We guard industrial sites and inspect pipelines with our own flight crews, and we repair our aircraft ourselves. We need a folding octocopter surveillance drone, battery-powered, that travels in our vans.

1. Volume: 100 a year. Price aim: €30,000 each with cameras and one set of batteries.
2. The maker is a small machining and sheet-metal shop. It holds no carbon sheet, and first-year tooling may cost €10,000 in all.
3. It carries 20 kg besides its batteries. Camera equipment and the batteries' enclosure count toward this.
4. Ready to fly with batteries and cameras, but no other load: 37.5 kg, so that two people can lift it.
5. In that state it flies for 25 minutes and lands with a fifth of its charge left.
6. Folded, with propellers on, it fits a van bay of 800 × 800 × 1,500 mm. Batteries travel separately.
7. At full load, the loss of one motor or one flight computer must still allow a controlled landing.
8. If all thrust is lost, it comes down at 8 m/s or less at full load.
9. A zoom camera and a thermal camera look from straight down to 20° above the horizon, and pan through at least 300°. The picture stays steady at full zoom.
10. It survives 3 g landings at full load on level ground.
11. It works outdoors in drizzle.
12. Crews change batteries without tools. They replace a broken arm with hand tools, without taking the frame apart.
13. Our load adaptor bolts on from below with four pairs of M5 screws. The pairs sit 90° apart on a radius of 196 mm, with 32 mm between the two screws of a pair.

---

## 53 kg on eight rotors

Six packs of 27 Ah would weigh 19.2 kg and bring the craft without load to 43 kg, 5.5 kg too much. So the packs have 18 Ah, and weigh about 19.2 × 18/27 = 12.8 kg. I estimate airframe, parachute and harness at 19.9 kg. With 20 kg of load, take-off mass is 52.7 kg, or 517 N.

- **Hover:** 517 / 8 = 65 N a rotor.
- **Full thrust:** 132 N a rotor, so 8 × 132 / 517 = 2.0 times the weight.
- **One motor lost:** the three others of its hand give 89, 89 and 80 N. The four of the other hand give 93, 93, 37 and 37 N. Lift, roll, pitch and yaw then balance.
- **3 g landing:** 3 × 517 / 4 = 388 N a foot.

## Eight arms that fit a van bay

| Choice | Taken | Alternative | Why it loses |
|---|---|---|---|
| Rotors | one on each of eight arms | coaxial pairs on four arms | the lower rotor works in the upper's wash; 10% more torque takes 10% more current, and cuts the flight from 26 minutes to 24 |
| Motor side | alternately above and below | all above | 25 mm between tips needs arms 43 mm longer |
| Fold | downward | sideways | after a quarter turn the motor is still √(244² + 758²) = 796 mm from the centre; the bay's corners are at 566 |
| Fold | downward | upward | the latch would carry the thrust, 132 N × 0.758 m = 100 N m |
| Frame | flat plates and milled joints | moulded carbon shell | its moulds exceed the €10,000 for tooling |

The motors stand on a radius of 1,002 mm, so neighbours are 767 mm apart. The 775 mm propellers overlap by 8 mm in plan, with their planes 148 mm apart in height.

## A hinge that thrust pushes shut

The pivot lies 23 mm below the tube's axis. Thrust presses the socket's head against the hinge block: 100 N m / 53 mm = 1.9 kN, if it bears at the block's top edge. Two bushes take this at 1,900 / (2 × 8 × 7.5) = 16 MPa.

The latch carries only the arm's weight, about 8 N m, or 160 N at its pin. Its 6° wedge takes up the play.

The arm is a bought carbon tube, 40 × 37 mm. At the socket's mouth, 132 N × 694 mm on 1,683 mm³ gives 54 MPa.

## Hub, legs and tray

Two 3 mm plates, 60 mm apart, hold the hinge blocks. Phenolic laminate insulates the 50 V power board, and the shop can rout it without tooling. A spigot in each plate bears the hinge's load: a pull below, a push above.

The tray bends more. It hangs packs and load, 33 kg, from four legs, so each of its arms carries 80 N. At the gimbal-post hole, 80 N × 86 mm on 50 × 3 mm gives 92 MPa at most, and 276 MPa at 3 g. That is too much for laminate, so the tray is aluminium 7075. It has the adaptor's M5 holes.

The 30 × 26 mm legs see 388 N × 94 mm on 1,155 mm³ = 32 MPa at the tray clamp.

## Motors, gimbal and power

| Axis | Needed | Available |
|---|---|---|
| Rotor, hover | 5.4 × 64.6 / 132 = 2.6 N m | 3.2 rated |
| Rotor, full thrust | 5.4 N m | 6.5 peak |
| Pan, to 120°/s in 0.1 s | about 0.007 kg m² × 21 rad/s² = 0.15 N m | 0.9 |
| Tilt, to 120°/s in 0.1 s | about 0.003 kg m² × 21 rad/s² = 0.06 N m | 0.2 |

Both gimbal motors are direct-drive, with their own bearings and encoders. The gimbal hangs on eight silicone balls: √(15,000 N/m / 2.6 kg) / 2π = 12 Hz. The rotors turn at 38 to 45 Hz in hover.

The packs form three strings of two, 54 Ah at 44.4 V. Foam bars 89 mm deep fill the box ahead of them. Hover at 52.7 kg takes about 165 A. With freshly charged packs, full thrust would take up to 8 × 70 = 560 A. The flight controllers cap the total at 400 A, or 133 A a string, which its 200 A fuse and its packs, good for 15 × 18 = 270 A, carry.

Two flight controllers feed a selector board, which hands the motors to the second if the first falls silent.

## Pieces and how they are made

| Pieces | Material | Process and what it asks |
|---|---|---|
| Hub plates, panels, decks, gimbal and sensor plates | phenolic laminate | routed; flat, rounded inside corners |
| Tray | 7075-T6 | laser-cut, flat |
| Hinge blocks, sockets, motor mounts, leg sockets, clamps | 6061-T6 | milled; inside corners for a cutter |
| Latch levers | 7075-T6 | milled, hard anodised |
| Spacers, leg plugs, gimbal posts, pan hub | 6061-T6 | turned |
| Battery box, front, hatch; yoke, cradle | 5052-H32 | laser-cut and bent; one thickness each |
| Pan housing | 3003-H14 | spun; round, even wall |
| Camera housing and front, avionics case | PA12 | printed from powder; no draft |
| Controller covers | 6063-T6 | sawn from finned profile |
| Circuit boards | FR4 | etched, soldered, varnished |

An injection mould for the camera housing would use up the tooling money, so it is printed. Tubes, motors, propellers, speed controllers, packs, cameras and parachute are bought.

## Leads through eight hinges

Each arm's two supply wires and signal lead pass through its hinge block and down the tube. They run up to 24 mm above the pivot, so a quarter turn takes π/2 × 24 = 38 mm. A slack bight in the hub gives 60 mm. The camera leads follow the hollow pan and tilt axes.

## Assembly and repair

1. Hinge blocks, spacers, leg sockets, power board and side panels go on the lower plate.
2. Finished arms are plugged in and pinned, and the top plate closes the hub.
3. Small boards go in through a 220 mm hatchway. The avionics deck covers it.
4. Legs, tray with battery box, gimbal, packs and propellers follow.

To change an arm, a technician pulls the main plug, takes off the avionics lid, unplugs the flight controllers, takes out the avionics deck's four screws, lays the deck aside, unplugs the arm's supply and signal leads, lifts its latch and removes its pivot screw. At two arms an antenna stands in that screw's way and comes off first. The hub plates stay together. Two thumb screws open the battery hatch.

## Check against the brief

| Need | Verdict |
|---|---|
| 1 Price | not costed; plates, bent sheet and prints serve it, but bought parts and shop hours at 100 a year have to be added up |
| 2 Tooling | not costed; no moulds, but the pan housing needs a spinning form, and the controller cover a die if no stock profile fits; both need quotes |
| 3 20 kg | met by calculation in hover, at 2.6 of the motors' rated 3.2 N m; long climbs and hot days to be tested |
| 4 37.5 kg | not shown yet: 19.9 + 12.8 + about 4.1 for box and gimbal = 36.8 kg, but the airframe is an estimate; to be weighed, as the third gimbal motor has to fit into the 0.7 kg left; if it doesn't, the airframe must get lighter |
| 5 25 min | to be tested; at 37.5 kg, 165 A × (37.5/52.7)^1.5 = 99 A, and 0.8 × 54 Ah / 99 A = 26 min |
| 6 Folded size | missed, as the folded craft can't stand by itself; alone it takes about 690 × 690 × 1,310 mm, with the legs toward the bay's corners and the blades along the arms; a stand must hold its feet more than 504 mm up and share the bay, where 190 mm of height is left; posts, base and lashing have to be worked out |
| 7 One failure | to be tested with a motor stopped, and with a flight controller silenced; 93 N needs 3.8 N m, above the motor's steady rating, so it must land soon |
| 8 8 m/s | to be tested; 12 m² at a drag coefficient of 1.5 gives √(2 × 517 / (1.225 × 1.5 × 12)) = 6.8 m/s; the parachute's own fall sensor fires it even if the selector board, power board or main plug fails |
| 9 View | angles met: 90° down, 30° up, 348° of pan; but legs and lower propellers hide part of the view; steadiness missed, as there is no roll axis and the picture turns with the craft; the gimbal needs a third motor and a three-axis driver, a check that the camera still clears the ground, then a test |
| 10 3 g | to be tested; tray and leg tubes have reserve by calculation, but the joints between legs and hub, and the latches at 3 × 160 = 480 N, are not worked out and must be |
| 11 Drizzle | to be tested; lid gasket and varnished boards, but open motors and no seal under the avionics case, which needs a gasket there |
| 12 Service | met by layout: two thumb screws and hand-pulled plugs free the packs; an arm comes off by its plugs, latch and pivot screw, with both hub plates in place |
| 13 Adaptor | met: four pairs of 5.5 mm holes, 90° apart on a radius of 196 mm, with 32 mm within a pair; its screws take nuts in the 20 mm gap above the tray |

Points still open:

- Folded arms reach below the feet, so the craft must be lifted by its hub to fold, and can't stand on its feet in the van. No catch holds them folded; a strap does. A stand must carry the craft while crews fold the arms, and in the van.
- The legs cross the level camera's view at four bearings. Above about 18° up, the lower propellers cross it at four others. I have to ask the buyer whether turning the craft to see past them will do; if not, the gimbal must move.
- The camera clears the ground by only 44 mm when level, and by 27 mm when tilted fully up. How far legs, tray and silicone balls give in a 3 g landing has to be set against that.
- With one battery string lost, full thrust would draw 280 A from each of the others, above their plugs' 250 A. The craft must land gently, so each string needs a sensor that reports its loss. As drawn, nothing tells the flight controllers of it, so they always cap the total at 2 × 200 = 400 A, the fuses' rating. At 44.4 V full thrust takes 8 × 56 = 448 A, so the cap lowers it from 2.0 to 1.9 times the weight.
- The selector board, power board and main plug are single. So that the parachute opens if one fails, it has its own fall sensor, run from its cell, and a pin that keeps it from firing until crews pull it before take-off. They put it back after landing. A pin left in keeps the parachute shut in flight, and nothing reports it, so crews must check for its red head before every take-off. The canister also needs a contact that blocks arming while the pin is in.

The model that follows doesn't have the stand and strap, the third gimbal motor with its driver, the gasket under the case, the string sensors or the pin's contact. All must be in before I release it.

design.py (build123d, millimetres) builds the pieces and their assembly, and ends with product, the parts list, where each made piece names the folder of its shop programs. Its other words: bodies: what moves as one, the first standing still; joins: how the copies of a body hold; joints: a tree, each at 0 in the pose drawn; stops: copies that meet at the end of a range; springs: their two ends; cables: drawn only; order: each copy with the way it comes from, and how far; show: about six seconds of the product at work; beside: lies by the product; carries: the load of its use; yearly: how many are made in a year; spec: the ratings, loads, sizes and flows of such a product; drives: what moves each axis; tools: tool points with their payload; balances: it walks, flies, swims or balances. Part 1 of 4:

FILE: design.py
"""Heavy folding octocopter with a battery box and a pan-and-tilt surveillance camera."""
import math
from functools import cache

from build123d import *


# ---- Airframe. Legs stand on X and Y; the fore-and-aft line (U, with V across it) is their diagonal.
ARMS, LEGS = 8, 4
FIRST_ARM, HEADING = 22.5, 45
MOTOR_R = 1002
ARM_Z = 665
PLATE_T, HUB_GAP = 3, 60
HUB_FLAT, HUB_CORNER_R = 236, 90
FLOOR_Z = ARM_Z - HUB_GAP / 2  # inside face of the lower plate
ROOF_Z = ARM_Z + HUB_GAP / 2  # inside face of the top plate
UNDER_Z, TOP_Z = FLOOR_Z - PLATE_T, ROOF_Z + PLATE_T
M3_CLEAR, M4_CLOSE, M4_CLEAR, M5_CLEAR, M8_CLEAR = 3.4, 4.2, 4.5, 5.5, 8.4
LEAD_IN = 0.5
INSIDE_R = 3.5  # inside corners of milled pieces
SPACER_D, SPACER_THREAD = 8, 10
RIM_SPACER_R, RIM_SPACER_Y = 232, 15
INNER_SPACER = (136, -30)  # outside the hatchway, between the boards and the arms' leads
VENT_R, VENT = 168, (56, 22)
HATCHWAY_FLAT, HATCHWAY_R = 110, 20  # the power board's plugs, nuts and screws lie open in it, and every board and the radio come out through it
AVIONICS_FLAT, AVIONICS_T, AVIONICS_WAY = 124, 2, (100, 50)  # the hatchway's cover
AVIONICS_SCREW_R, AVIONICS_SCREW_AT = 126, (22.5, 157.5, 247.5, 292.5)  # at corners that the parachute leaves free
PANEL_R, PANEL_W, PANEL_T = 220, 137, 1.5
PANEL_TAB_Y, PANEL_TAB, PANEL_TAB_CHAMFER = 42, (16, 2.5), 1.5
PANEL_SLOT = (1.8, 18)
PANEL_PLAY = 0.2  # under the top plate

# ---- Folding joint. Origin on the arm's axis at the stop face, X outward.
STOP_R = 240
PIVOT, PIVOT_D = (4, -23), 8
FOLD, STANDING_FOLD = 90, 28  # the whole fold; and a part of it that keeps the blades off the floor while the craft stands
BLOCK_L, BLOCK_W, BLOCK_WALL, SPINE_W = 44, 40, 7, 18
BOSS_H, FRONT_BOSS_L, REAR_BOSS_L = 9, 15, 12
BLOCK_SCREW_X, BLOCK_SCREW_Y = (-38, -10), 14.5
SPIGOT_X, SPIGOT_HOLE, SPIGOT_D, SPIGOT_H = -22, 17, 16.9, 2.5  # locate the block in both plates and bear its shear
STOP_POST_L, STOP_POST_BORE = 33, 9  # the lower spigot runs on as the post of the fold's buffer
BUFFER, BUFFER_FLOOR, BUFFER_BORE = (32, 24), 4, 16.4  # the socket's inner lug lands on it, 35 from the pivot
THROAT_TOP, SPRING_LUG = 13, (-29, 4.5)  # the lug under the latch spring: its front and its underside
EAR_R, FORK_GAP, FORK_BACK, FORK_TOP = 7, 28.2, -4.5, -11  # end play 0.2 to 0.6, since the bushes' flanges come up to 0.2 thin
FORK_CHAMFER, HEEL_RELIEF = 1, 20  # the socket's heel stays clear of the lower plate by this angle
WAY_D, BLOCK_WAY_D, BLOCK_WAY_Z = 24, 26, -6  # cable way; the wired XT90 plug needs 22.3 and passes socket and block
HEAD_L, HEAD_W, HEAD_TOP, KNUCKLE_R = 14, 26, 32.5, 8
SOCKET_END, SOCKET_FLOOR = 68, 17
SOCKET_LUGS, SOCKET_RIVET = (39, 63), 51
BUSH_OD, BUSH_L, BUSH_FLANGE = 10, 7.5, (15, 1)  # flanged composite bush 8 x 10 x 7.5
BUSH_PRESS = 0.04
DOWEL_D, DOWEL_HOLE = 4, 4.03  # ISO 8734, m6, set in retaining compound
LATCH_PIVOT, CATCH = (-22, 25), (5, 27.5)
LATCH_W, LATCH_SLOT, LATCH_LIFT, LATCH_HOLE = 10, 10.4, 18, 4.1
LATCH_NECK = 5  # depth of the lever over the catch pin
HOOK_WEDGE, HOOK_TAKE_UP = 6, 1.2  # the hook's flank is a self-locking wedge that draws the arm onto its stop, and has this much travel left
# If the wedge is shaken or knocked open, the arm sags 1.6 degrees and its pin drops into an undercut gullet. The barb below passes the pin only while the arm is lifted onto its stop
GULLET_D, GULLET_OUT, GULLET_DROP = 4.2, 1.3, 3.1  # its centre, from the pin's: away from the lever's pivot, and down its swing
BARB_DROP, BARB_PLAY = 6.2, 0.25
BLOCK_SLOT_Z, HEAD_SLOT_Z, BARB_WELL = 16.5, 22.2, (15.5, 19)  # the well's end and floor
SPRING_X, SPRING_Z, SPRING_SEAT_D = -35, (6, 24), 7
SPRING_OD, SPRING_WIRE, SPRING_COILS, SPRING_FREE = 6.4, 1, 10, 22  # 22 N shut; the tail starts at 4 N and is open at 7.5

# ---- Arm tube and the split clamp at each of its ends.
TUBE_OD, TUBE_ID, TUBE_SEAT, TUBE_FLOAT = 40, 37, 40.1, 2  # ground carbon tube; it ends short of the mount's floor
BARREL_D, KEEL_W, KEEL_Z, KEEL_BLEND = 44, 16, -33, 7.5
LUG_L, LUG_Z, WAIST_Z, SPOT_D = 10, -27.5, -22.5, 8
SLIT_W, SLIT_SAW_D, SLIT_SAW_Z = 1.6, 50, -42
SOCKET_SLIT_END, MOUNT_SLIT_END = 38, -66
RIVET_D, RIVET_HOLE, RIVET_GRIP = 3.2, 3.3, 3.7  # clocks the tube, which is drilled through the fitting once it is clamped
COLLAR_R, COLLAR_OD, COLLAR_L, COLLAR_EDGE, COLLAR_BORE = 875, 56, 24, 5, 40.2
COLLARED_ARMS = (3, 6, 7)

# ---- Motor mount. Origin where the motor's axis crosses the arm's, Z toward the motor.
MOUNT_MOUTH, MOUNT_FLOOR = -100, -48
MOUNT_LUGS, MOUNT_RIVET = (-89, -60), -74
POD_X, POD_W, POD_R = (MOUNT_FLOOR, 29), 46, 4
SEAT_Z, SEAT_T = 24, 4
RAMP, RAMP_MID, RAMP_HEEL = 25, (-5.5, -16), -38.5  # its slope, its middle, and its inboard end along it
NOSE_END, NOSE_W, NOSE_Z, NOSE_EYE = 56, 30, (1, 5), (41, 18)
BAY, WIDE_BAY, BAY_R = (-38, 27, 33), (-27, 12, 42), 5.5  # from, to, width
MOUNT_WAY_D, PHASE_SLOT_X, PHASE_SLOT, PHASE_SLEEVE_T = 38, -19.5, (16, 7), 1.2
COVER, COVER_SCREWS, COVER_THREAD = (76, POD_W, 2), (60, 39), 7
FINS, FIN_PITCH, FIN = 6, 5.6, (1.6, 3)
ESC, ESC_R, ESC_BAY = (72, 31, 17), 3, (73, BAY[2], 18)  # a potted 12S 80 A controller with its capacitors; its bay is square to the ramp

# ---- Motor and propeller.
MOTOR_D, MOTOR_H, MOTOR_FOOT = 94, 44, (62, 7)
MOTOR_PCD, PROP_PCD, PILOT_D = 32, 23, 10
STATOR_D, STATOR_Z, STATOR_TEETH, MAGNETS = 81, (12, 32), 24, 28
BEARING, BEARING_Z = (12, 24, 6), (1, 28)  # 6901
PROP_HUB = (38, 12)
PROP_CAP = (36, 2)
PROP_Z = SEAT_Z + MOTOR_H + PROP_HUB[1] / 2
PROP_ANGLES = (3, 0, 0, -2, -4, 2, -7.5, -3)
BLADE = [  # radius, chord, pitch angle, thickness
    (12, 26, 0, 10.5), (34, 29, 6, 9.5), (60, 42, 19, 8), (95, 60, 21, 6.5), (135, 66, 17, 5.5), (190, 62, 13, 4.6),
    (250, 53, 10, 3.8), (310, 43, 8, 3), (355, 34, 7, 2.3), (378, 26, 6, 1.7), (387.5, 13, 6, 1)]

# ---- Legs. Origin where the leg's axis meets the lower plate, Z up the leg.
SPLAY, FOOT_R = 15, 372
LEG_OD, LEG_ID, LEG_L, LEG_SEAT = 30, 26, 613, 30.1  # ground carbon tube
LEG_TOP_R = FOOT_R - UNDER_Z * math.tan(math.radians(SPLAY))
LEG_FLANGE, LEG_FLANGE_Z, LEG_FLANGE_R = (38, 54), -12, 5
LEG_BARREL_D, LEG_FLATS, LEG_MOUTH, LEG_FLOOR, LEG_EYE_D = 37, 35, -63, -10, 22
LEG_BOLT_Z = -32
LEG_PLUG, LEG_PLUG_FLANGE = (25.9, 20, 30), (29.8, 2)  # outside, bore, length; it caps the tube and keeps the bolt from crushing it
LEG_SCREWS = [(x, y) for x in (-8, 11) for y in (-22, 22)]
SOLE_D, FOOT_EDGE, FOOT_SPIGOT = 25, 6, 22

# ---- Tray, deck and battery box.
TRAY_Z, TRAY_T = 346, 3
TRAY_CORE, TRAY_ARM, TRAY_BLEND = 230, (254, 52), 40
TRAY_SLOTS, TRAY_SLOT = (5, 26), (74, 12)  # count and pitch; length and width
PAYLOAD_HOLE = (196, 16)  # a pair of M5 holes in each of the tray's arms, for other loads
CLAMP_Z, CLAMP_W, CLAMP_SCREW_Y, CLAMP_GAP = 352, 62, 23, 1
CLAMP_R = FOOT_R - CLAMP_Z * math.tan(math.radians(SPLAY))
CAP_H, CAP_EAR, CAP_WALL = 14, 6, 4
BRACKET_Z, BRACKET_BACK, BRACKET_EAR = (-13, 7), -22, -12
TONGUE_END, TONGUE_W, TONGUE_SCREWS = -57, 22, (-49, -33)
DECK_GAP, DECK_W, DECK_R = 20, 308, 4
DECK_Z = TRAY_Z + TRAY_T + DECK_GAP + PLATE_T  # its upper face
DECK_POSTS = [(u, v) for u in (-124, 124) for v in (-124, 124)] + [(-76, 0), (76, 0), (0, -76), (0, 76)]
DECK_SLOT, DECK_SLOT_PITCH = (36, 14), (40, 26)
BOX_W, BOX_L, BOX_H, BOX_T, BOX_BEND_R, BOX_RELIEF = 292, 289.5, 160, 1.2, 1.2, 0.3
BOX_FOOT, BOX_SCREW_U, BOX_SCREW_V = 17, (-110, 0, 110), 137
# The front wall bears the six packs at 6 g (750 N) with 93 MPa, and gives 1.3 mm
FRONT_T, FRONT_LAP, FRONT_FOOT, WELD_GAP = 1.5, 16, (18, 232), 0.1  # the laps for the spot welds; the foot's depth and width
FRONT_SCREW_U, FRONT_SCREW_V = -136, (-88, 0, 88)
HATCH_U, HATCH_W, HATCH_T, HATCH_FLANGE, HATCH_PLAY = 145, 290, 1.5, 22, 0.5  # its inner face; the flange lies on the roof
HATCH_TAB, HATCH_TAB_V, HATCH_SCREW = (30, 6), 44, (135, 62)
HATCH_VENT, HATCH_VENT_V = (4, 60), (8, 20, 88, 104)
HATCH_KNOB, CLINCH_HOLE = (18, 14), 5.4
PACK, PACK_SOCKET, PACK_SOCKET_Z, PACK_TAB = (168, 88, 67), (30, 14, 8), 16, (2, 25, 28)
PACK_PLUG, PACK_PLUG_GAP, PACK_POLE = (34, 18, 20), 2, 7.5
PAD, PAD_Z = (20, 256, 89), (22, 136)  # one for each row of packs, close to the front wall's flanges; they fill the box ahead of the packs
GUIDE, GUIDE_U, GUIDE_NOSE = (234, 12, 20), -126, (24, 3)  # length, height, width; the packs slide in between these with 0.8 of play
FLOOR_GUIDES, SIDE_GUIDES = (-106, -44, 44, 106), (28, 130)
PACK_U = FRONT_T + PAD[2] + (PACK[0] - BOX_W) / 2
PACK_STOP, PACK_STOP_Z = (32, 34.5, 20), (20, 104)  # across, along the packs, high; the hatch squeezes them by 2
NOTCH_U, NOTCH_PITCH, GROMMET_KEEPER_D = 122, 30, 26  # each string's leads lift out of an open notch in the roof with their grommet, and clear the doorway
FUSE, FUSE_U, FUSE_SCREW_V, FUSE_FOOT = (46, 132, 28), 7, 72, 3  # block for three MIDI fuses
STRING_LEAD_D = 7  # thin-wall silicone wire of 16 mm2, to suit the string's fuse
MAIN_POLE_V, MAIN_SCREW_V, MAIN_STUD = 17, 36, (8, 13, 22)  # the studs' thread, length and shoulder
MAIN_FLANGE, MAIN_SHROUD, MAIN_WALL, MAIN_R = (30, 84), (26, 60, 19), 2, 4
MAIN_KEY, MAIN_NOSE, MAIN_PLUG = 7, 14, (30, 64, 26)

# ---- Inside the hub, and on top of it.
POWER_BOARD, POWER_BOARD_T, POWER_HOLE_R = 156, 2.5, 70
ARM_PLUG_R, SIGNAL_PLUG, FEED_PLUG_R, LINK_PLUG_R = 64, (68, -15), 68, 48
XT90, XT90_PITCH, XT90_HOLE = (20.8, 10.3), 10.9, 3.8  # angled female connector XT90PW-F: width and height
XT90_TAB, XT90_SLOT = (9.4, 9.45), (1.4, 0.6)  # its two retention tabs: ahead of the pins, and to each side
XT90_X = (-2.5, 14, 25, 35)  # from its pins: back, shoulder, nose, and the end of the plug
PLUG_GRIP = 0.02  # a side, between a power plug and its socket
BOARD_T, BOARD_HOLE, STANDOFF = 1.6, 3.2, (6, 10)
REGULATOR, REGULATOR_HOLE_X, REGULATOR_R = (84, 44), 37, 140
REGULATOR_PLUG_X, REGULATOR_PLUG_Y = 35, 13
REGULATOR_AT, SELECTOR_AT = (45, 135, 315), 180  # the selector board has the regulators' outline
SELECTOR_PLUGS = {"A": (20, 16), "B": (20, -16), "link": (-28, 0), "switch": (-20, 17), "parachute": (-20, -17)}
RADIO, RADIO_R, RADIO_AT, RADIO_SCREW_X = (76, 50, 22), 135, 225, 28
CONTROLLER, CONTROLLER_HOLES, CONTROLLER_U = (54, 66), (46, 58), 38
CONTROLLER_PLUGS = {"supply": (21, -15), "receiver": (21, 0), "radio": (21, 15), "bus": (0, 27.5)}
STATUS_LED, LIGHT_PIPE = (12, -4.5), (3, 35)
SENSOR_PLATE, SENSOR_EYE_D = (144, 68, 2), 19
DAMPER, DAMPERS = (9, 12), (132, 34)
CASE, CASE_WALL, CASE_R, CASE_SCREWS, CASE_BOSS_D = (172, 90, 61), 2, 8, (158, 76), 11
LID_T, LID_LAP, LID_GROMMET = 2, 1, (-64, 22)
GASKET_T, GASKET_W, GASKET_SQUEEZE = 1, 3, 0.2
LID_Z = CASE[2] + GASKET_T - GASKET_SQUEEZE
INSERT = (4, 4)
MAST_AT, MAST_H, MAST_T, MAST_FOOT, MAST_HEAD = (0, 45), 60, 8, (40, 5), (11.5, 6)  # a mast stands on the screws of two rim spacers
PUCK, PUCK_CONE, PUCK_SCREWS, PUCK_SEAT = (52, 16), (13, 4), [(0, 0), (0, 8)], 10  # two screws clock the compass
PUCK_LEAD_R = 204
CHUTE, CHUTE_R, CHUTE_AT, CHUTE_LID, CHUTE_EDGES = (190, 100), 169, 102.5, 20, (22, 14)
CHUTE_GAP, CHUTE_FOOT, CHUTE_LEAD_Y = 8, (12, 10), -35  # it stands over the plate's screws, the hatchway's cover and an open latch
CHUTE_FEET_R, CHUTE_FEET_AT = 102.5, (80, 112)  # to each side of its outward line
CHUTE_PIN, CHUTE_PIN_Z = (4, 24), 60  # the safety pin's hole: diameter and depth; and its height
BROACH_HOLE = 6.4  # broaching nut M4
BRIDLE_ARMS, BRIDLE_EYE = (1, 3, 5, 7), (9, 2, 12, 8)  # strip's width and thickness, opening's width and height
BUTTON_AT, BUTTON_HOLE = (0, -165), 16.2
LOOM_AT, PAYLOAD_LEAD_AT, WHIP_AT = (-138, -62), (146, -144), (-160, -134)
ANTENNA_AT, ANTENNA_PANELS, SMA_D, SMA_HOLE = (-50, -20), (4, 5), 6.35, 6.5  # SMA bulkhead, 1/4-36
ANTENNA_ELBOW, SMA_STUD, SMA_FLANGE, SMA_THREAD = 24, 9, (8, 2), 7
WHIP = [(0, 0, -20), (6, -4, -62), (17, -6, -130), (26, -6, -224), (39, -6, -297), (60, -6, -360), (86, -6, -424)]
LOOM_D, LOOM_PITCH, THIN_LEAD_D = 5, 6.4, 3
BIG_GROMMET, LID_GROMMET_SIZE = (20, LOOM_D, PLATE_T), (16, LOOM_D, LID_T)  # hole, bore, panel; those that face the sky grip their leads
SMALL_GROMMET, PACK_GROMMET = (12, THIN_LEAD_D, PLATE_T), (20, 15, BOX_T)
GLAND_HOLE = 12.2  # cable gland M12 x 1.5

# ---- Gimbal.
MOUNT_PLATE_Z, MOUNT_PLATE_W, MOUNT_EYE_D = 287, 226, 16
POST_R, POST_D, POST_SPIGOT, POST_COLLAR = 143, 12, 8, (16, 2)
ISOLATOR, ISOLATOR_WALL, ISOLATOR_FITTED, ISOLATOR_FREE = (22, 14, 16.5), 1.5, 16, 21  # ball, neck and height, which reaches a little into its seat; the height squeezed, and free
# All eight balls are squeezed 5 mm. The lower four (2.5 N/mm) push up with 50 N and the upper four (1.25 N/mm) down with 25, which leaves the gimbal's 25 N:
# the plate rests midway, and the upper balls stay seated up to 4 g. It hangs at 12 Hz; in hover the rotors turn at 38 to 45 Hz
COMPUTER, COMPUTER_AT, COMPUTER_SCREW_V = (62, 150, 46), (-73, 0), 60
DRIVER, DRIVER_AT, DRIVER_SCREW_U = (64, 56, 42), (-2, -72), 20
PORT, PORT_Z, DRIVER_PORT_U = (16, 6), 28, 12  # M12 sockets on computer and driver
M12_PLUG_L, M12_REACH = 55, 8.5
PAN_HOUSING, PAN_WALL, PAN_CORNER_R = (116, 47), 1.5, 4
PAN_MOTOR, PAN_BORE, PAN_PCD = (90, 38), 14, 52
PAN_LEAD_AT, PAN_LEAD_D = (34, 0), 8
PAN_HUB = (66, 42, 38)  # outside, bore, height
PAN_AHEAD, TILT_RANGE = 135, (-90, 30)  # at this pan the cameras look along the nose
STOP_PIN_L, PAN_STOP_R, PAN_POST, PAN_PIN_DROP = 40, 49.5, (6, 45), 4  # the hub's pin meets a post astern, inside the housing
TILT_STOP_R, TILT_SLOT_W = 26, 4.6  # the yoke's pin runs in a slot of the cradle
PAN_MOTOR_Z = MOUNT_PLATE_Z - PAN_WALL
YOKE_Z = PAN_MOTOR_Z - PAN_MOTOR[1] - PAN_HUB[2]  # its upper face
YOKE_T, YOKE_W, YOKE_BEND_R, YOKE_X = 6, 42, 16, -87
YOKE_EYE_D, TILT_WAY_D, YOKE_WAY_Z, YOKE_GROMMET = 26, 10, 148, (14, 10, YOKE_T)
TILT_Z, TILT_MOTOR, TILT_BORE, TILT_PCD = 110, (42, 29), 8, 28
TILT_CAP_L, TILT_CAP_R, TILT_CAP_SLOT = 14, 3, (11, 12.5)
TILT_CAP_WIRE = (4, 7)  # the test lead's hole, and its height over the axis
CRADLE_X = YOKE_X + YOKE_T + TILT_MOTOR[1]
CRADLE_T, CRADLE_BEND_R, CRADLE_END, CRADLE_W = 3, 4, 76, 64
CAMERA, CAMERA_X, CAMERA_R, CAMERA_WALL = (152, 130, 120), 32, 16, 2
CAMERA_Y, SENSOR_POST = -8, 45  # these put the head's centre of mass on the tilt axis
CAMERA_SEAM, CAMERA_SCREWS, CAMERA_BOSS_D = 42, (134, 102), 9
SHELF_Z = SENSOR_POST + CAMERA_WALL - CAMERA[2] / 2  # the sensors stand at this height in the housing
ZOOM, ZOOM_X, ZOOM_WINDOW = (56, 78, 66), -26, 56
THERMAL, THERMAL_X, THERMAL_WINDOW = (44, 46, 44), 36, 30
GYRO, GYRO_X = (16, 28, 8), 10  # the gimbal's inertial sensor, on the housing's floor
ZOOM_FEET = [(ZOOM_X + x, y - CAMERA_Y) for x in (-18, 18) for y in (-24, 24)]
THERMAL_FEET = [(THERMAL_X, y) for y in (2, 24)]
GYRO_FEET = [(GYRO_X, y) for y in (-9, 9)]
CAMERA_FEET = ZOOM_FEET + THERMAL_FEET + GYRO_FEET
WINDOWS = [(ZOOM_X, SHELF_Z + ZOOM[2] / 2, ZOOM_WINDOW), (THERMAL_X, SHELF_Z + THERMAL[2] / 2, THERMAL_WINDOW)]
GROUND_PLUG_AT = (-1500, 0, 10)

UP, DOWN = (Align.CENTER, Align.CENTER, Align.MIN), (Align.CENTER, Align.CENTER, Align.MAX)
CUT = Mode.SUBTRACT
SIN, COS, TAN = (f(math.radians(SPLAY)) for f in (math.sin, math.cos, math.tan))


# ---------------------------------------------------------------- helpers
def polar(r, angle):
    return r * math.cos(math.radians(angle)), r * math.sin(math.radians(angle))


def turned(point, angle):
    (x, y), (c, s) = point, polar(1, angle)
    return x * c - y * s, x * s + y * c


def ring(d, count=4, start=45):
    return [polar(d / 2, start + 360 * k / count) for k in range(count)]


def corners(size):
    return [(x * size[0] / 2, y * size[1] / 2) for x in (-1, 1) for y in (-1, 1)]


def span(x0, x1, y0, y1):
    """The corners of a rectangle, anticlockwise."""
    return [(x0, y0), (x1, y0), (x1, y1), (x0, y1)]


def near(sketch, *points):
    """The sketch's vertices that lie nearest to these points."""
    return [sketch.vertices().sort_by_distance((x, y, 0))[0] for x, y in points]


def facing(origin, way):
    """A place whose Z points that way."""
    return Location(Plane(origin, z_dir=way))


def lathe(*outline):
    """A body of revolution about Z from (radius, z) corners."""
    with BuildPart() as body:
        with BuildSketch(Plane.XZ):
            with BuildLine():
                Polyline(*outline, close=True)
            make_face()
        revolve(axis=Axis.Z)
    return body.part


def led_in(d, depth):
    """A bore from z = 0 down, with a lead-in chamfer."""
    return lathe((0, 0), (d / 2 + LEAD_IN, 0), (d / 2, -LEAD_IN), (d / 2, -depth), (0, -depth))


def tapped(d, pitch, depth):
    """A blind tapped hole from z = 0 down, with the tap drill's run-out and point."""
    core, floor = (d - pitch) / 2, -depth - 3 * pitch
    return lathe((0, 0), (d / 2, 0), (d / 2, -depth), (core, -depth), (core, floor), (0, floor - core * math.tan(math.radians(31))))


ARM_ANGLES = [FIRST_ARM + 360 * k / ARMS for k in range(ARMS)]
CORNER_ANGLES = [360 * k / ARMS for k in range(ARMS)]
LEG_ANGLES = [360 * k / LEGS for k in range(LEGS)]
BLOCK_HOLES = [(x, s * BLOCK_SCREW_Y) for x in BLOCK_SCREW_X for s in (-1, 1)]
BLOCK_SCREWS = [turned((STOP_R + x, y), a) for a in ARM_ANGLES for x, y in BLOCK_HOLES]
BRIDLE_SCREWS = [turned((STOP_R + x, y), ARM_ANGLES[k]) for k in BRIDLE_ARMS for x, y in BLOCK_HOLES[:2]]
RIM_SPACERS = [turned((RIM_SPACER_R, s * RIM_SPACER_Y), a) for a in CORNER_ANGLES for s in (-1, 1)]
MAST_SCREWS = [turned((RIM_SPACER_R, s * RIM_SPACER_Y), a) for a in MAST_AT for s in (-1, 1)]
SPACERS = RIM_SPACERS + [turned(INNER_SPACER, a) for a in LEG_ANGLES]
AVIONICS_SCREWS = [polar(AVIONICS_SCREW_R, a) for a in AVIONICS_SCREW_AT]
CHUTE_FEET = [polar(CHUTE_FEET_R, s * a) for a in CHUTE_FEET_AT for s in (-1, 1)]
CHUTE_SCREWS = [turned((CHUTE_R + x, y), CHUTE_AT) for x, y in CHUTE_FEET]
THIN_LEADS = [*[polar(PUCK_LEAD_R, a) for a in MAST_AT], turned((CHUTE_R, CHUTE_LEAD_Y), CHUTE_AT)]
LOOM_HOLES = [(0, s * LOOM_PITCH / 2) for s in (1, -1)]
TOP_SCREWS = [p for p in BLOCK_SCREWS + SPACERS if p not in BRIDLE_SCREWS + MAST_SCREWS]
SOCKET_SCREWS = [turned((LEG_TOP_R + x, y), a) for a in LEG_ANGLES for x, y in LEG_SCREWS]
BOARD_POSTS = ring(2 * POWER_HOLE_R, start=0) + [polar(REGULATOR_R + s * REGULATOR_HOLE_X, a) for a in (*REGULATOR_AT, SELECTOR_AT) for s in (-1, 1)]
RADIO_SCREWS = [polar(RADIO_R + s * RADIO_SCREW_X, RADIO_AT) for s in (-1, 1)]
MAIN_POLES = [turned((0, s * MAIN_POLE_V), HEADING) for s in (1, -1)]  # plus, minus
MAIN_SCREWS = [turned((0, s * MAIN_SCREW_V), HEADING) for s in (1, -1)]
CONTROLLER_POSTS = [(s * CONTROLLER_U + u, v) for s in (-1, 1) for u, v in corners(CONTROLLER_HOLES)]
LIGHT_PIPES = [turned((CONTROLLER_U + STATUS_LED[0], STATUS_LED[1]), a) for a in (180, 0)]
FUSE_SCREWS = [(FUSE_U, s * FUSE_SCREW_V) for s in (-1, 1)]
TRAY_SCREWS = [polar(CLAMP_R + x, a) for a in LEG_ANGLES for x in TONGUE_SCREWS]
POSTS = ring(2 * POST_R, start=0)
BOX_SCREWS = [(u, s * BOX_SCREW_V) for u in BOX_SCREW_U for s in (-1, 1)]
FRONT_SCREWS = [(FRONT_SCREW_U, v) for v in FRONT_SCREW_V]
HATCH_SCREWS = [(HATCH_SCREW[0], s * HATCH_SCREW[1]) for s in (-1, 1)]
HATCH_VENTS = [s * v for v in HATCH_VENT_V for s in (-1, 1)]
NOTCHES = [(NOTCH_U, column * NOTCH_PITCH) for column in (-1, 0, 1)]
PAN_POST_AT = polar(PAN_STOP_R, HEADING)
PAN_HOUSING_HOLES = ((M4_CLEAR, ring(PAN_PCD)), (PAN_LEAD_D, [PAN_LEAD_AT]), (M3_CLEAR, [polar(PAN_STOP_R, -HEADING)]))  # it hangs upside down
PAN_SWING = round(180 - math.degrees(math.asin((DOWEL_D + PAN_POST[0]) / 2 / PAN_STOP_R)), 1)
TILT_SLOT_PLAY = math.degrees((TILT_SLOT_W - DOWEL_D) / 2 / TILT_STOP_R)
TILT_SLOT = (90 - TILT_RANGE[1] + TILT_SLOT_PLAY, 90 - TILT_RANGE[0] - TILT_SLOT_PLAY)  # the centres of its ends, in degrees from +Y toward +Z
UNIT_SCREWS = [(COMPUTER_AT[0], s * COMPUTER_SCREW_V) for s in (-1, 1)] + [(DRIVER_AT[0] + s * DRIVER_SCREW_U, DRIVER_AT[1]) for s in (-1, 1)]
POST_SHOULDER, POST_L = PLATE_T + 2 * ISOLATOR_FITTED, TRAY_Z - MOUNT_PLATE_Z + ISOLATOR_FITTED
TUBE_R = STOP_R + SOCKET_FLOOR
TUBE_L = MOTOR_R + MOUNT_FLOOR - TUBE_FLOAT - TUBE_R
TUBE_RIVETS = (SOCKET_RIVET - SOCKET_FLOOR, MOTOR_R + MOUNT_RIVET - TUBE_R)
RAMP_PLANE = Plane((RAMP_MID[0], 0, RAMP_MID[1]), x_dir=(polar(1, RAMP)[0], 0, polar(1, RAMP)[1]), z_dir=(polar(1, RAMP)[1], 0, -polar(1, RAMP)[0]))
PACK_FACE = Plane((PACK[0] / 2, 0, PACK_SOCKET_Z), x_dir=(0, 1, 0), z_dir=(1, 0, 0))
LEG_TOP_Z = LEG_FLOOR - LEG_PLUG_FLANGE[1]
SOLE_Z = -(UNDER_Z - FOOT_EDGE - (SOLE_D / 2 - FOOT_EDGE) * SIN) / COS - FOOT_EDGE


# ---------------------------------------------------------------- hub
def octagon(flat, corner_r, rotation=FIRST_ARM):
    with BuildSketch() as shape:
        RegularPolygon(flat, ARMS, major_radius=False, rotation=rotation)
        fillet(shape.vertices(), corner_r)
    return shape.sketch


def hub_outline():
    """What both hub plates share: the octagon, the holes for screws and spigots, and the slots for the panels' tabs."""
    rim = octagon(HUB_FLAT, HUB_CORNER_R, rotation=0)
    with BuildSketch() as outline:
        add(rim)
        for d, places in ((M4_CLOSE, BLOCK_SCREWS), (SPIGOT_HOLE, ring(2 * (STOP_R + SPIGOT_X), ARMS, FIRST_ARM)), (M4_CLEAR, SPACERS)):
            with Locations(*places):
                Circle(d / 2, mode=CUT)
        with PolarLocations(PANEL_R + PANEL_T / 2, ARMS), Locations((0, PANEL_TAB_Y), (0, -PANEL_TAB_Y)):
            SlotOverall(PANEL_SLOT[1], PANEL_SLOT[0], rotation=90, mode=CUT)
    return outline.sketch


def make_lower_plate():
    outline = hub_outline()
    with BuildPart() as plate:
        with BuildSketch():
            add(outline)
            with PolarLocations(VENT_R, ARMS, FIRST_ARM):
                SlotOverall(*VENT, rotation=90, mode=CUT)
            RectangleRounded(MAIN_SHROUD[0] + 1, MAIN_SHROUD[1] + 1, MAIN_R, rotation=HEADING, mode=CUT)
            for d, places in ((M4_CLEAR, SOCKET_SCREWS), (M3_CLEAR, BOARD_POSTS + RADIO_SCREWS + MAIN_SCREWS), (GLAND_HOLE, [PAYLOAD_LEAD_AT]), (SMA_HOLE, [WHIP_AT])):
                with Locations(*places):
                    Circle(d / 2, mode=CUT)
        extrude(amount=PLATE_T)
    return plate.part


def make_top_plate():
    outline, hatchway = hub_outline(), octagon(HATCHWAY_FLAT, HATCHWAY_R)
    with BuildPart() as plate:
        with BuildSketch():
            add(outline)
            with PolarLocations(HUB_FLAT, ARMS, FIRST_ARM):  # the latch levers rise here
                Rectangle(2 * (HUB_FLAT - STOP_R - SPIGOT_X), LATCH_W + 2, mode=CUT)
            add(hatchway, mode=CUT)
            for d, places in ((BROACH_HOLE, CHUTE_SCREWS + AVIONICS_SCREWS), (SMALL_GROMMET[0], THIN_LEADS), (BIG_GROMMET[0], [LOOM_AT]), (BUTTON_HOLE, [BUTTON_AT])):
                with Locations(*places):
                    Circle(d / 2, mode=CUT)
        extrude(amount=PLATE_T)
    return plate.part


def make_avionics_deck():
    """Covers the hatchway. Four screws free it; it then slides out from under the parachute, with the case and both flight controllers on it."""
    outline = octagon(AVIONICS_FLAT, HATCHWAY_R / 2)
    with BuildPart() as deck:
        with BuildSketch():
            add(outline)
            RectangleRounded(*AVIONICS_WAY, 10, mode=CUT)
            for d, places in ((M3_CLEAR, corners(CASE_SCREWS) + corners(DAMPERS)), (M4_CLEAR, [turned(p, -HEADING) for p in AVIONICS_SCREWS])):
                with Locations(*places):
                    Circle(d / 2, mode=CUT)
        extrude(amount=AVIONICS_T)
    return deck.part


def side_panel(holes):
    """Flat: X along the hub's rim, Y upward."""
    with BuildPart() as panel:
        with BuildSketch() as face:
            with Locations((PANEL_TAB_Y, 0), (-PANEL_TAB_Y, 0)):
                Rectangle(PANEL_TAB[0], HUB_GAP + 2 * PANEL_TAB[1])
            chamfer(face.vertices(), PANEL_TAB_CHAMFER)
            with Locations((0, -HUB_GAP / 2)):
                Rectangle(PANEL_W, HUB_GAP - PANEL_PLAY, align=(Align.CENTER, Align.MIN))
            for hole in holes:
                with Locations(hole):
                    Circle(SMA_HOLE / 2, mode=CUT)
        extrude(amount=PANEL_T)
    return panel.part


def make_side_panel():
    return side_panel([])


def make_antenna_panel():
    return side_panel([ANTENNA_AT])


def make_hub_spacer():
    hole = tapped(4, 0.7, SPACER_THREAD)
    with BuildPart() as spacer:
        Cylinder(SPACER_D / 2, HUB_GAP, align=UP)
        chamfer(spacer.edges().filter_by(GeomType.CIRCLE), LEAD_IN)
        with Locations((0, 0, HUB_GAP), Rot(180, 0, 0)):
            add(hole, mode=CUT)
    return spacer.part


# ---------------------------------------------------------------- folding joint
def make_hinge_block():
    top, boss, r = HUB_GAP / 2, HUB_GAP / 2 - BOSS_H, SPIGOT_D / 2
    spigot = lathe((0, 0), (r, 0), (r, SPIGOT_H - LEAD_IN), (r - LEAD_IN, SPIGOT_H), (0, SPIGOT_H))
    post = lathe((0, 0), (r, 0), (r, LEAD_IN - STOP_POST_L), (r - LEAD_IN, -STOP_POST_L), (STOP_POST_BORE / 2, -STOP_POST_L), (STOP_POST_BORE / 2, -PLATE_T), (0, -PLATE_T))
    bores = [((PIVOT[0], BLOCK_W / 2, PIVOT[1]), led_in(PIVOT_D, BLOCK_W)), ((LATCH_PIVOT[0], SPINE_W / 2, LATCH_PIVOT[1]), led_in(DOWEL_HOLE, SPINE_W))]
    with BuildPart() as block:
        with BuildSketch(Plane.XZ) as frame:  # stop wall, screw bosses and ears
            Polygon(*span(-BLOCK_WALL, 0, -top, top), align=None)
            for z0, z1 in ((boss, top), (-top, -boss)):
                Polygon(*span(-FRONT_BOSS_L, 0, z0, z1), align=None)
                Polygon(*span(-BLOCK_L, REAR_BOSS_L - BLOCK_L, z0, z1), align=None)
            Polygon(*span(0, PIVOT[0], PIVOT[1] - EAR_R, PIVOT[1] + EAR_R), align=None)
            with Locations(PIVOT):
                Circle(EAR_R)
            fillet(near(frame, (-BLOCK_WALL, boss), (-BLOCK_WALL, -boss), (0, PIVOT[1] + EAR_R)), INSIDE_R)
        extrude(amount=BLOCK_W / 2, both=True)
        with BuildSketch(Plane.XZ) as spine:  # open at the back for the cables
            haunch = (SPRING_LUG[0] + THROAT_TOP - SPRING_LUG[1], THROAT_TOP)
            Polygon((-BLOCK_L, -top), (0, -top), (0, top), (-BLOCK_L, top), (-BLOCK_L, SPRING_LUG[1]), SPRING_LUG, haunch, (-BLOCK_WALL, THROAT_TOP),
                    (-BLOCK_WALL, -boss), (-BLOCK_L, -boss), align=None)
            fillet(near(spine, haunch, (-BLOCK_WALL, THROAT_TOP), (-BLOCK_WALL, -boss)), INSIDE_R)
        extrude(amount=SPINE_W / 2, both=True)
        for z, pilot in ((top, spigot), (-top, post)):
            with Locations((SPIGOT_X, 0, z)):
                add(pilot)
        with BuildSketch(Plane.YZ.offset(FORK_BACK)):  # fork
            with Locations((0, FORK_TOP)):
                RectangleRounded(FORK_GAP, top, INSIDE_R, align=(Align.CENTER, Align.MAX))
        extrude(amount=BLOCK_L, mode=CUT)
        with BuildSketch(Plane.XY.offset(-top)):  # its lead-in
            with Locations((FORK_BACK - FORK_CHAMFER, 0)):
                RectangleRounded(BLOCK_L, FORK_GAP + 2 * FORK_CHAMFER, 2 * FORK_CHAMFER, align=(Align.MIN, Align.CENTER))
        extrude(amount=1.5 * FORK_CHAMFER, taper=45, mode=CUT)
        with BuildSketch(Plane.YZ):  # cable way
            with Locations((0, BLOCK_WAY_Z)):
                Circle(BLOCK_WAY_D / 2)
        extrude(amount=-BLOCK_WALL - INSIDE_R, mode=CUT)
        with Locations((0, 0, BLOCK_SLOT_Z)):
            Box(3 * BLOCK_L, LATCH_SLOT, top, align=UP, mode=CUT)
        with Locations((SPRING_X, 0, SPRING_Z[0])):
            Cylinder(SPRING_SEAT_D / 2, top, align=UP, mode=CUT)
        with Locations(*[(x, y, s * (top - BOSS_H / 2)) for x, y in BLOCK_HOLES for s in (-1, 1)]):
            Cylinder(2, BOSS_H + 2, mode=CUT)
        for mouth, bore in bores:
            with Locations(facing(mouth, (0, 1, 0))):
                add(bore, mode=CUT)
    return block.part


def make_fold_buffer():
    """Origin where the post's end bottoms."""
    with BuildPart() as buffer:
        with Locations((0, 0, -BUFFER_FLOOR)):
            Cylinder(BUFFER[0] / 2, BUFFER[1], align=UP)
        fillet(buffer.edges().filter_by(GeomType.CIRCLE), BUFFER_FLOOR - 1)
        Cylinder(BUFFER_BORE / 2, BUFFER[1], align=UP, mode=CUT)
    return buffer.part


def split_clamp(root, mouth, lugs, slit_end, rivet):
    """The barrel that grips an arm tube, along X from root to mouth, still without its bore."""
    way = math.copysign(1, mouth - root)
    with BuildPart() as clamp:
        with BuildSketch(Plane.YZ.offset(root)) as section:
            Circle(BARREL_D / 2)
            Polygon(*span(-KEEL_W / 2, KEEL_W / 2, KEEL_Z, 0), align=None)
            fillet(near(section, (-KEEL_W / 2, WAIST_Z), (KEEL_W / 2, WAIST_Z)), KEEL_BLEND)
        extrude(amount=mouth - root)
        with BuildSketch(Plane.XY.offset(WAIST_Z)):  # the keel stays only at the lugs
            Polygon(*span(min(root, mouth), max(root, mouth), -BARREL_D, BARREL_D), align=None)
            with Locations(*[(x, 0) for x in lugs]):
                Rectangle(LUG_L, 2 * BARREL_D, mode=CUT)
        extrude(amount=KEEL_Z, mode=CUT)
        with BuildSketch(Plane.XZ):  # the slit runs out on the saw's radius
            with Locations((slit_end + way * SLIT_SAW_D / 2, SLIT_SAW_Z)):
                SlotCenterToCenter(SLIT_SAW_D, SLIT_SAW_D)
        extrude(amount=SLIT_W / 2, both=True, mode=CUT)
        with Locations(*[facing((x, 0, LUG_Z), (0, 1, 0)) for x in lugs]):
            Cylinder(2, BARREL_D, align=DOWN, mode=CUT)
            Cylinder(M4_CLEAR / 2, BARREL_D, align=UP, mode=CUT)
            with Locations((0, 0, KEEL_W / 2)):
                Cylinder(SPOT_D / 2, BARREL_D, align=UP, mode=CUT)
        with Locations(facing((rivet, 0, 0), (0, 1, 0))):
            Cylinder(RIVET_HOLE / 2, BARREL_D, align=UP, mode=CUT)
    return clamp.part


def make_arm_socket():
    clamp, seat = split_clamp(HEAD_L, SOCKET_END, SOCKET_LUGS, SOCKET_SLIT_END, SOCKET_RIVET), led_in(TUBE_SEAT, SOCKET_END - SOCKET_FLOOR)
    dx, dz = polar(KNUCKLE_R, HEEL_RELIEF - 90)
    heel = (PIVOT[0] + dx, PIVOT[1] + dz)
    rise = (HEAD_L - heel[0]) * math.tan(math.radians(HEEL_RELIEF))
    bush_seat, pin_hole = led_in(BUSH_OD, HEAD_W / 2), led_in(DOWEL_HOLE, HEAD_W)
    with BuildPart() as socket:
        with BuildSketch(Plane.XZ) as head:
            Polygon((0, PIVOT[1]), PIVOT, heel, (HEAD_L, heel[1] + rise), (HEAD_L, HEAD_TOP), (0, HEAD_TOP), align=None)
            with Locations(PIVOT):
                Circle(KNUCKLE_R)
            fillet(near(head, (0, PIVOT[1] + KNUCKLE_R)), INSIDE_R)
        extrude(amount=HEAD_W / 2, both=True)
        with Locations((0, 0, HEAD_SLOT_Z)):
            Box(3 * HEAD_L, LATCH_SLOT, HEAD_TOP, align=UP, mode=CUT)
        add(clamp)
        with BuildSketch(Plane.XY.offset(BARB_WELL[1])):  # room for the latch's barb
            RectangleRounded(2 * BARB_WELL[0], LATCH_SLOT, INSIDE_R)
        extrude(amount=HEAD_TOP, mode=CUT)
        with Locations(facing((SOCKET_END, 0, 0), (1, 0, 0))):
            add(seat, mode=CUT)
        Cylinder(WAY_D / 2, 2 * SOCKET_END, rotation=(0, 90, 0), mode=CUT)
        for (x, z), side, bore in ((PIVOT, 1, bush_seat), (PIVOT, -1, bush_seat), (CATCH, 1, pin_hole)):
            with Locations(facing((x, side * HEAD_W / 2, z), (0, side, 0))):
                add(bore, mode=CUT)
    return socket.part


def make_latch_lever():
    """Origin at its pivot. The heel rides on the spring, the hook wedges behind the catch pin, the tail is lifted by a finger, and the chin lands on the block while the arm is folded."""
    back, belly, tip, r = 4.5, -3, (78, 10), DOWEL_D / 2
    (cos, sin), (wedge_cos, wedge_sin) = polar(1, LATCH_LIFT), polar(1, HOOK_WEDGE)
    heel, chin = -(LATCH_PIVOT[1] - BLOCK_SLOT_Z + belly * cos) / sin, BLOCK_SLOT_Z + HOOK_TAKE_UP - LATCH_PIVOT[1]
    reach, rise = math.dist(CATCH, LATCH_PIVOT), math.degrees(math.atan2(CATCH[1] - LATCH_PIVOT[1], CATCH[0] - LATCH_PIVOT[0]))

    def on_swing(out, drop):
        """Beside the arc that the pin follows as the lever lifts."""
        return polar(reach + out, rise - math.degrees(drop / reach))

    flank = [turned((reach + (r - up * wedge_sin) / wedge_cos, up), rise) for up in (r + HOOK_TAKE_UP, -GULLET_DROP)]
    barb = [on_swing(r + BARB_PLAY, drop) for drop in (GULLET_DROP + 1, BARB_DROP)]
    crown = flank[0][1]
    with BuildPart() as lever:
        with BuildSketch(Plane.XZ) as side:
            Polygon((heel, belly), (0, -back), (14, -back), (19, chin), (21, chin), (22.5, crown), *flank, *barb, (37, 0), tip, (tip[0] - 1, tip[1] + 3),
                    (50, 7.5), (36, crown + LATCH_NECK), (26, crown + LATCH_NECK), (6, back), (heel, back - 1), align=None)
            fillet(near(side, flank[0], (22.5, crown)), 1.6)
            fillet(near(side, (14, -back), (50, 7.5), (6, back)), 6)
            fillet(near(side, tip, (tip[0] - 1, tip[1] + 3)), 1.2)
            with Locations(on_swing(GULLET_OUT, GULLET_DROP)):
                Circle(GULLET_D / 2, mode=CUT)
            Circle(LATCH_HOLE / 2, mode=CUT)
        extrude(amount=LATCH_W / 2, both=True)
        with Locations((SPRING_X - LATCH_PIVOT[0], 0, SPRING_Z[1] - LATCH_PIVOT[1])):
            Cylinder(SPRING_SEAT_D / 2, 2 * back, align=DOWN, mode=CUT)
    return lever.part


def make_latch_spring():
    return sleeve(SPRING_OD, SPRING_OD - 2 * SPRING_WIRE, SPRING_Z[1] - SPRING_Z[0])


# ---------------------------------------------------------------- arm
def make_arm_tube():
    with BuildPart() as tube:
        with BuildSketch(Plane.YZ):
            Circle(TUBE_OD / 2)
            Circle(TUBE_ID / 2, mode=CUT)
        extrude(amount=TUBE_L)
        with Locations(facing((TUBE_RIVETS[0], 0, 0), (0, 1, 0))):
            Cylinder(RIVET_HOLE / 2, TUBE_OD, align=UP, mode=CUT)
        with Locations(facing((TUBE_RIVETS[1], 0, 0), (0, 1, 0))):  # one wall for an upper mount, the other for a lower
            Cylinder(RIVET_HOLE / 2, 2 * TUBE_OD, mode=CUT)
    return tube.part


def make_arm_collar():
    with BuildPart() as collar:
        Cylinder(COLLAR_OD / 2, COLLAR_L, align=UP)
        fillet(collar.edges().filter_by(GeomType.CIRCLE), COLLAR_EDGE)
        Cylinder(COLLAR_BORE / 2, COLLAR_L, align=UP, mode=CUT)
    return collar.part

def make_motor_mount():
    clamp, seat = split_clamp(POD_X[0], MOUNT_MOUTH, MOUNT_LUGS, MOUNT_SLIT_END, MOUNT_RIVET), led_in(TUBE_SEAT, MOUNT_FLOOR - MOUNT_MOUTH)
    hole, peak = tapped(3, 0.5, COVER_THREAD), RAMP_PLANE.from_local_coords((RAMP_HEEL, 0, 0))
    heel = [(peak.X + (peak.Z - z) * math.tan(math.radians(RAMP)), z) for z in (KEEL_Z, WAIST_Z)]
    with BuildPart() as mount:
        with BuildSketch(Plane.XY.offset(KEEL_Z)) as plan:
            Polygon(*span(*POD_X, -POD_W / 2, POD_W / 2), align=None)
            fillet(plan.vertices().group_by(Axis.X)[-1], POD_R)
        extrude(amount=SEAT_Z - KEEL_Z)
        split(bisect_by=RAMP_PLANE, keep=Keep.BOTTOM)
        with BuildSketch(Plane.XZ):  # the inboard face is square to the ramp
            Polygon(*heel, (POD_X[0], WAIST_Z), (POD_X[0], KEEL_Z), align=None)
        extrude(amount=POD_W / 2, both=True, mode=CUT)
        with BuildSketch(Plane.XY.offset(NOSE_Z[0])) as nose:  # guard, and eye for the strap that bundles the folded arms
            Polygon(*span(0, POD_X[1], POD_R - POD_W / 2, POD_W / 2 - POD_R), align=None)
            with Locations(((POD_X[1] + NOSE_END - NOSE_W / 2) / 2, 0)):
                SlotOverall(NOSE_END - POD_X[1] + NOSE_W / 2, NOSE_W)
            fillet(near(nose, (POD_X[1], NOSE_W / 2), (POD_X[1], -NOSE_W / 2)), INSIDE_R)
            with Locations((NOSE_EYE[0], 0)):
                Circle(NOSE_EYE[1] / 2, mode=CUT)
        extrude(amount=NOSE_Z[1] - NOSE_Z[0])
        add(clamp)
        with Locations(facing((MOUNT_MOUTH, 0, 0), (-1, 0, 0))):
            add(seat, mode=CUT)
        with BuildSketch(RAMP_PLANE):  # bay for the speed controller
            RectangleRounded(*ESC_BAY[:2], INSIDE_R)
        extrude(amount=-ESC_BAY[2], mode=CUT)
        with BuildSketch(Plane.XY.offset(SEAT_Z - SEAT_T)):  # room for its leads and the motor's screws
            for x0, x1, width in (BAY, WIDE_BAY):
                with Locations(((x0 + x1) / 2, 0)):
                    RectangleRounded(x1 - x0, width, BAY_R)
        extrude(amount=2 * KEEL_Z, mode=CUT)
        with BuildSketch(Plane.YZ.offset(MOUNT_FLOOR)):
            Circle(MOUNT_WAY_D / 2)
        extrude(amount=BAY[0] + BAY_R - MOUNT_FLOOR, mode=CUT)
        with BuildSketch(Plane.XY.offset(SEAT_Z)):
            with Locations(*ring(MOTOR_PCD)):
                Circle(M4_CLEAR / 2)
            with Locations((PHASE_SLOT_X, 0)):
                SlotOverall(*PHASE_SLOT, rotation=90)
        extrude(amount=-SEAT_T, mode=CUT)
        with Locations(RAMP_PLANE), Locations(*corners(COVER_SCREWS)):
            add(hole, mode=CUT)
    return mount.part


def cover_section():
    """Corners of the finned profile, across and up."""
    fins = [(k - (FINS - 1) / 2) * FIN_PITCH for k in reversed(range(FINS))]
    half, base, crest = COVER[1] / 2, COVER[2], COVER[2] + FIN[1]
    return [(-half, 0), (half, 0), (half, base),
            *[(y + s * FIN[0] / 2, z) for y in fins for s, z in ((1, base), (1, crest), (-1, crest), (-1, base))], (-half, base)]


def make_controller_cover():
    with BuildPart() as cover:
        with BuildSketch(Plane.YZ):
            Polygon(*cover_section(), align=None)
        extrude(amount=COVER[0] / 2, both=True)
        with Locations(*corners(COVER_SCREWS)):
            Cylinder(M3_CLEAR / 2, COVER[2], align=UP, mode=CUT)
    return cover.part


def make_speed_controller():
    return unit(ESC, ESC_R)


def make_motor_base():
    with BuildPart() as base:
        Cylinder(MOTOR_FOOT[0] / 2, MOTOR_FOOT[1], align=UP)
        chamfer(base.edges().sort_by(Axis.Z)[0], 2)
        Cylinder(BEARING[1] / 2 + 3, BEARING_Z[1] + BEARING[2], align=UP)
        Cylinder(BEARING[1] / 2 - 1.5, MOTOR_H, align=UP, mode=CUT)
        with Locations((0, 0, BEARING_Z[0] + BEARING[2])):
            Cylinder(BEARING[1] / 2, MOTOR_H, align=DOWN, mode=CUT)
        with Locations((0, 0, BEARING_Z[1])):
            Cylinder(BEARING[1] / 2, MOTOR_H, align=UP, mode=CUT)
        with Locations(*ring(MOTOR_PCD)):
            Cylinder(2, MOTOR_FOOT[1], align=UP, mode=CUT)
        with BuildSketch():  # the phase leads leave here
            with Locations((PHASE_SLOT_X, 0)):
                SlotOverall(*PHASE_SLOT, rotation=90)
        extrude(amount=MOTOR_FOOT[1], mode=CUT)
    return base.part


def make_motor_sleeve():
    """Lines the way of the phase leads through the motor's foot and its seat."""
    with BuildPart() as liner:
        with BuildSketch(Plane.XY.offset(-SEAT_T)), Locations((PHASE_SLOT_X, 0)):
            SlotOverall(*PHASE_SLOT, rotation=90)
            SlotOverall(*[size - 2 * PHASE_SLEEVE_T for size in PHASE_SLOT], rotation=90, mode=CUT)
        extrude(amount=SEAT_T + MOTOR_FOOT[1])
    return liner.part


def make_motor_winding():
    height = STATOR_Z[1] - STATOR_Z[0]
    with BuildPart() as stator:
        with BuildSketch(Plane.XY.offset(STATOR_Z[0])):
            Circle(STATOR_D / 2 - 16)
            with PolarLocations(STATOR_D / 2 - 9.2, STATOR_TEETH):
                Rectangle(18, 3.6)
            Circle(BEARING[1] / 2 + 3, mode=CUT)
        extrude(amount=height)
        with Locations((0, 0, sum(STATOR_Z) / 2)), PolarLocations(STATOR_D / 2 - 8.5, STATOR_TEETH):
            Box(13, 6.2, height + 5)  # coils
    return stator.part


def make_motor_bearing():
    return sleeve(BEARING[1], BEARING[0] + 0.04, BEARING[2])


def make_motor_bell():
    r, iron, boss = MOTOR_D / 2, MOTOR_D / 2 - 3, PROP_CAP[0] / 2
    shell = lathe((0, 0.3), (7.5, 0.3), (7.5, 0.95), (BEARING[0] / 2, 0.95), (BEARING[0] / 2, 34.05), (7.5, 34.05), (7.5, 35), (boss, 35), (boss, 39),
                  (iron, 36), (iron, MOTOR_FOOT[1]), (r - 1, MOTOR_FOOT[1]), (r, MOTOR_FOOT[1] + 1), (r, 37), (r - 3, 39), (boss, 42), (boss, MOTOR_H),
                  (PILOT_D / 2, MOTOR_H), (PILOT_D / 2, MOTOR_H + 8), (PILOT_D / 2 - 1, MOTOR_H + 9), (0, MOTOR_H + 9))
    with BuildPart() as bell:
        add(shell)
        with Locations((0, 0, sum(STATOR_Z) / 2)), PolarLocations(STATOR_D / 2 + 2.5, MAGNETS):
            Box(4, 7, STATOR_Z[1] - STATOR_Z[0])
        with BuildSketch(Plane.XY.offset(35.5)):  # cooling windows
            with PolarLocations(32, 6):
                SlotOverall(24, 15, rotation=90)
        extrude(amount=MOTOR_H, mode=CUT)
        with Locations(*[(x, y, MOTOR_H) for x, y in ring(PROP_PCD)]):
            Cylinder(2, 8, align=DOWN, mode=CUT)
    return bell.part


def aerofoil(radius, chord, pitch, thickness):
    """One blade section; the leading edge points to +Y."""
    camber, trail = 0.04 * chord * min(pitch / 15, 1), chord * pitch / 180
    points = []
    for k in range(16):
        c, s = polar(1, k * 22.5)
        y, z = turned((c * chord / 2, thickness / 2 * s * (1 + 0.4 * c * min(pitch / 6, 1)) + camber * (s * s - 0.5)), pitch)
        points.append((radius, y - trail, z + trail / 4))
    return Wire([Edge.make_spline([Vector(p) for p in points], periodic=True, parameters=list(range(17)))])


def faired(rows, count):
    """Rows at even steps, on curves that pass through the given ones without overshooting them."""
    steps = [math.dist(a[:2], b[:2]) for a, b in zip(rows, rows[1:])]
    rates = [[(v - u) / h for u, v in zip(a, b)] for a, b, h in zip(rows, rows[1:], steps)]
    slopes = [rates[0], *([2 * p * q / (p + q) if p * q > 0 else 0 for p, q in zip(a, b)] for a, b in zip(rates, rates[1:])), rates[-1]]
    for i in range(count):
        s, k = i * sum(steps) / (count - 1), 0
        while k < len(steps) - 1 and s > steps[k]:
            s, k = s - steps[k], k + 1
        t, h = s / steps[k], steps[k]
        yield [(1 + 2 * t) * (1 - t) ** 2 * a + t * (1 - t) ** 2 * h * p + t * t * (3 - 2 * t) * b + t * t * (t - 1) * h * q
               for a, b, p, q in zip(rows[k], rows[k + 1], slopes[k], slopes[k + 1])]


@cache
def make_upper_propeller():
    """Turns anticlockwise, seen from above."""
    blade = Solid.make_loft([aerofoil(*row) for row in faired(BLADE, 32)])
    with BuildPart() as propeller:
        Cylinder(PROP_HUB[0] / 2, PROP_HUB[1])
        with PolarLocations(0, 2):
            add(blade)
        Cylinder(PILOT_D / 2 + 0.03, PROP_HUB[1], mode=CUT)
        with Locations(*ring(PROP_PCD)):
            Cylinder(2.1, PROP_HUB[1], mode=CUT)
    return propeller.part


def make_lower_propeller():
    """Turns clockwise, seen from above."""
    other_hand = mirror(make_upper_propeller(), Plane.XZ)
    with BuildPart() as propeller:
        add(other_hand)
    return propeller.part


def make_propeller_cap():
    with BuildPart() as cap:
        with BuildSketch():
            Circle(PROP_CAP[0] / 2)
            with Locations(*ring(PROP_PCD)):
                Circle(M4_CLEAR / 2, mode=CUT)
        extrude(amount=PROP_CAP[1])
    return cap.part


# ---------------------------------------------------------------- legs and tray
def make_leg_socket():
    plate, seat = Plane((0, 0, 0), x_dir=(COS, 0, -SIN), z_dir=(SIN, 0, COS)), led_in(LEG_SEAT, LEG_FLOOR - LEG_MOUTH)
    with BuildPart() as socket:
        with BuildSketch(Plane.XY.offset(LEG_FLANGE_Z)):
            RectangleRounded(*LEG_FLANGE, LEG_FLANGE_R)
        extrude(amount=-2 * LEG_FLANGE_Z)
        split(bisect_by=plate, keep=Keep.BOTTOM)
        with BuildSketch(Plane.XY.offset(LEG_FLANGE_Z)):
            Circle(LEG_BARREL_D / 2)
            Rectangle(LEG_FLATS, LEG_BARREL_D + 1, mode=Mode.INTERSECT)
        extrude(amount=LEG_MOUTH - LEG_FLANGE_Z)
        with Locations(facing((0, 0, LEG_MOUTH), (0, 0, -1))):
            add(seat, mode=CUT)
        Cylinder(LEG_EYE_D / 2, -LEG_MOUTH, mode=CUT)
        with Locations((0, 0, LEG_BOLT_Z)):
            Cylinder(M5_CLEAR / 2, LEG_FLANGE[0], rotation=(0, 90, 0), mode=CUT)
        with Locations(plate), Locations(*LEG_SCREWS):
            Cylinder(2, 20, align=DOWN, mode=CUT)
    return socket.part


def make_leg():
    with BuildPart() as leg:
        with BuildSketch():
            Circle(LEG_OD / 2)
            Circle(LEG_ID / 2, mode=CUT)
        extrude(amount=-LEG_L)
        with Locations((0, 0, LEG_BOLT_Z - LEG_TOP_Z)):
            Cylinder(M5_CLEAR / 2, 2 * LEG_OD, rotation=(0, 90, 0), mode=CUT)
    return leg.part


def make_leg_plug():
    """Origin under its flange, which sets its depth; the leg's bolt clocks it while the glue sets."""
    (d, bore, length), (flange, t) = LEG_PLUG, LEG_PLUG_FLANGE
    body = lathe((bore / 2, -t), (flange / 2, -t), (flange / 2, 0), (d / 2, 0), (d / 2, length - LEAD_IN), (d / 2 - LEAD_IN, length), (bore / 2, length))
    with BuildPart() as plug:
        add(body)
        with Locations((0, 0, LEG_TOP_Z - LEG_BOLT_Z)):
            Cylinder(M5_CLEAR / 2, LEG_OD, rotation=(0, 90, 0), mode=CUT)
    return plug.part


def make_foot():
    shoulder = LEG_TOP_Z - LEG_L - SOLE_Z
    with BuildPart() as foot:
        Cone(SOLE_D / 2 - 0.5, LEG_OD / 2, shoulder, align=UP)
        fillet(foot.edges().sort_by(Axis.Z)[0], FOOT_EDGE)
        with Locations((0, 0, shoulder)):
            Cylinder(LEG_ID / 2 - 0.03, FOOT_SPIGOT, align=UP)
        chamfer(foot.edges().sort_by(Axis.Z)[-1], 1.5)
    return foot.part
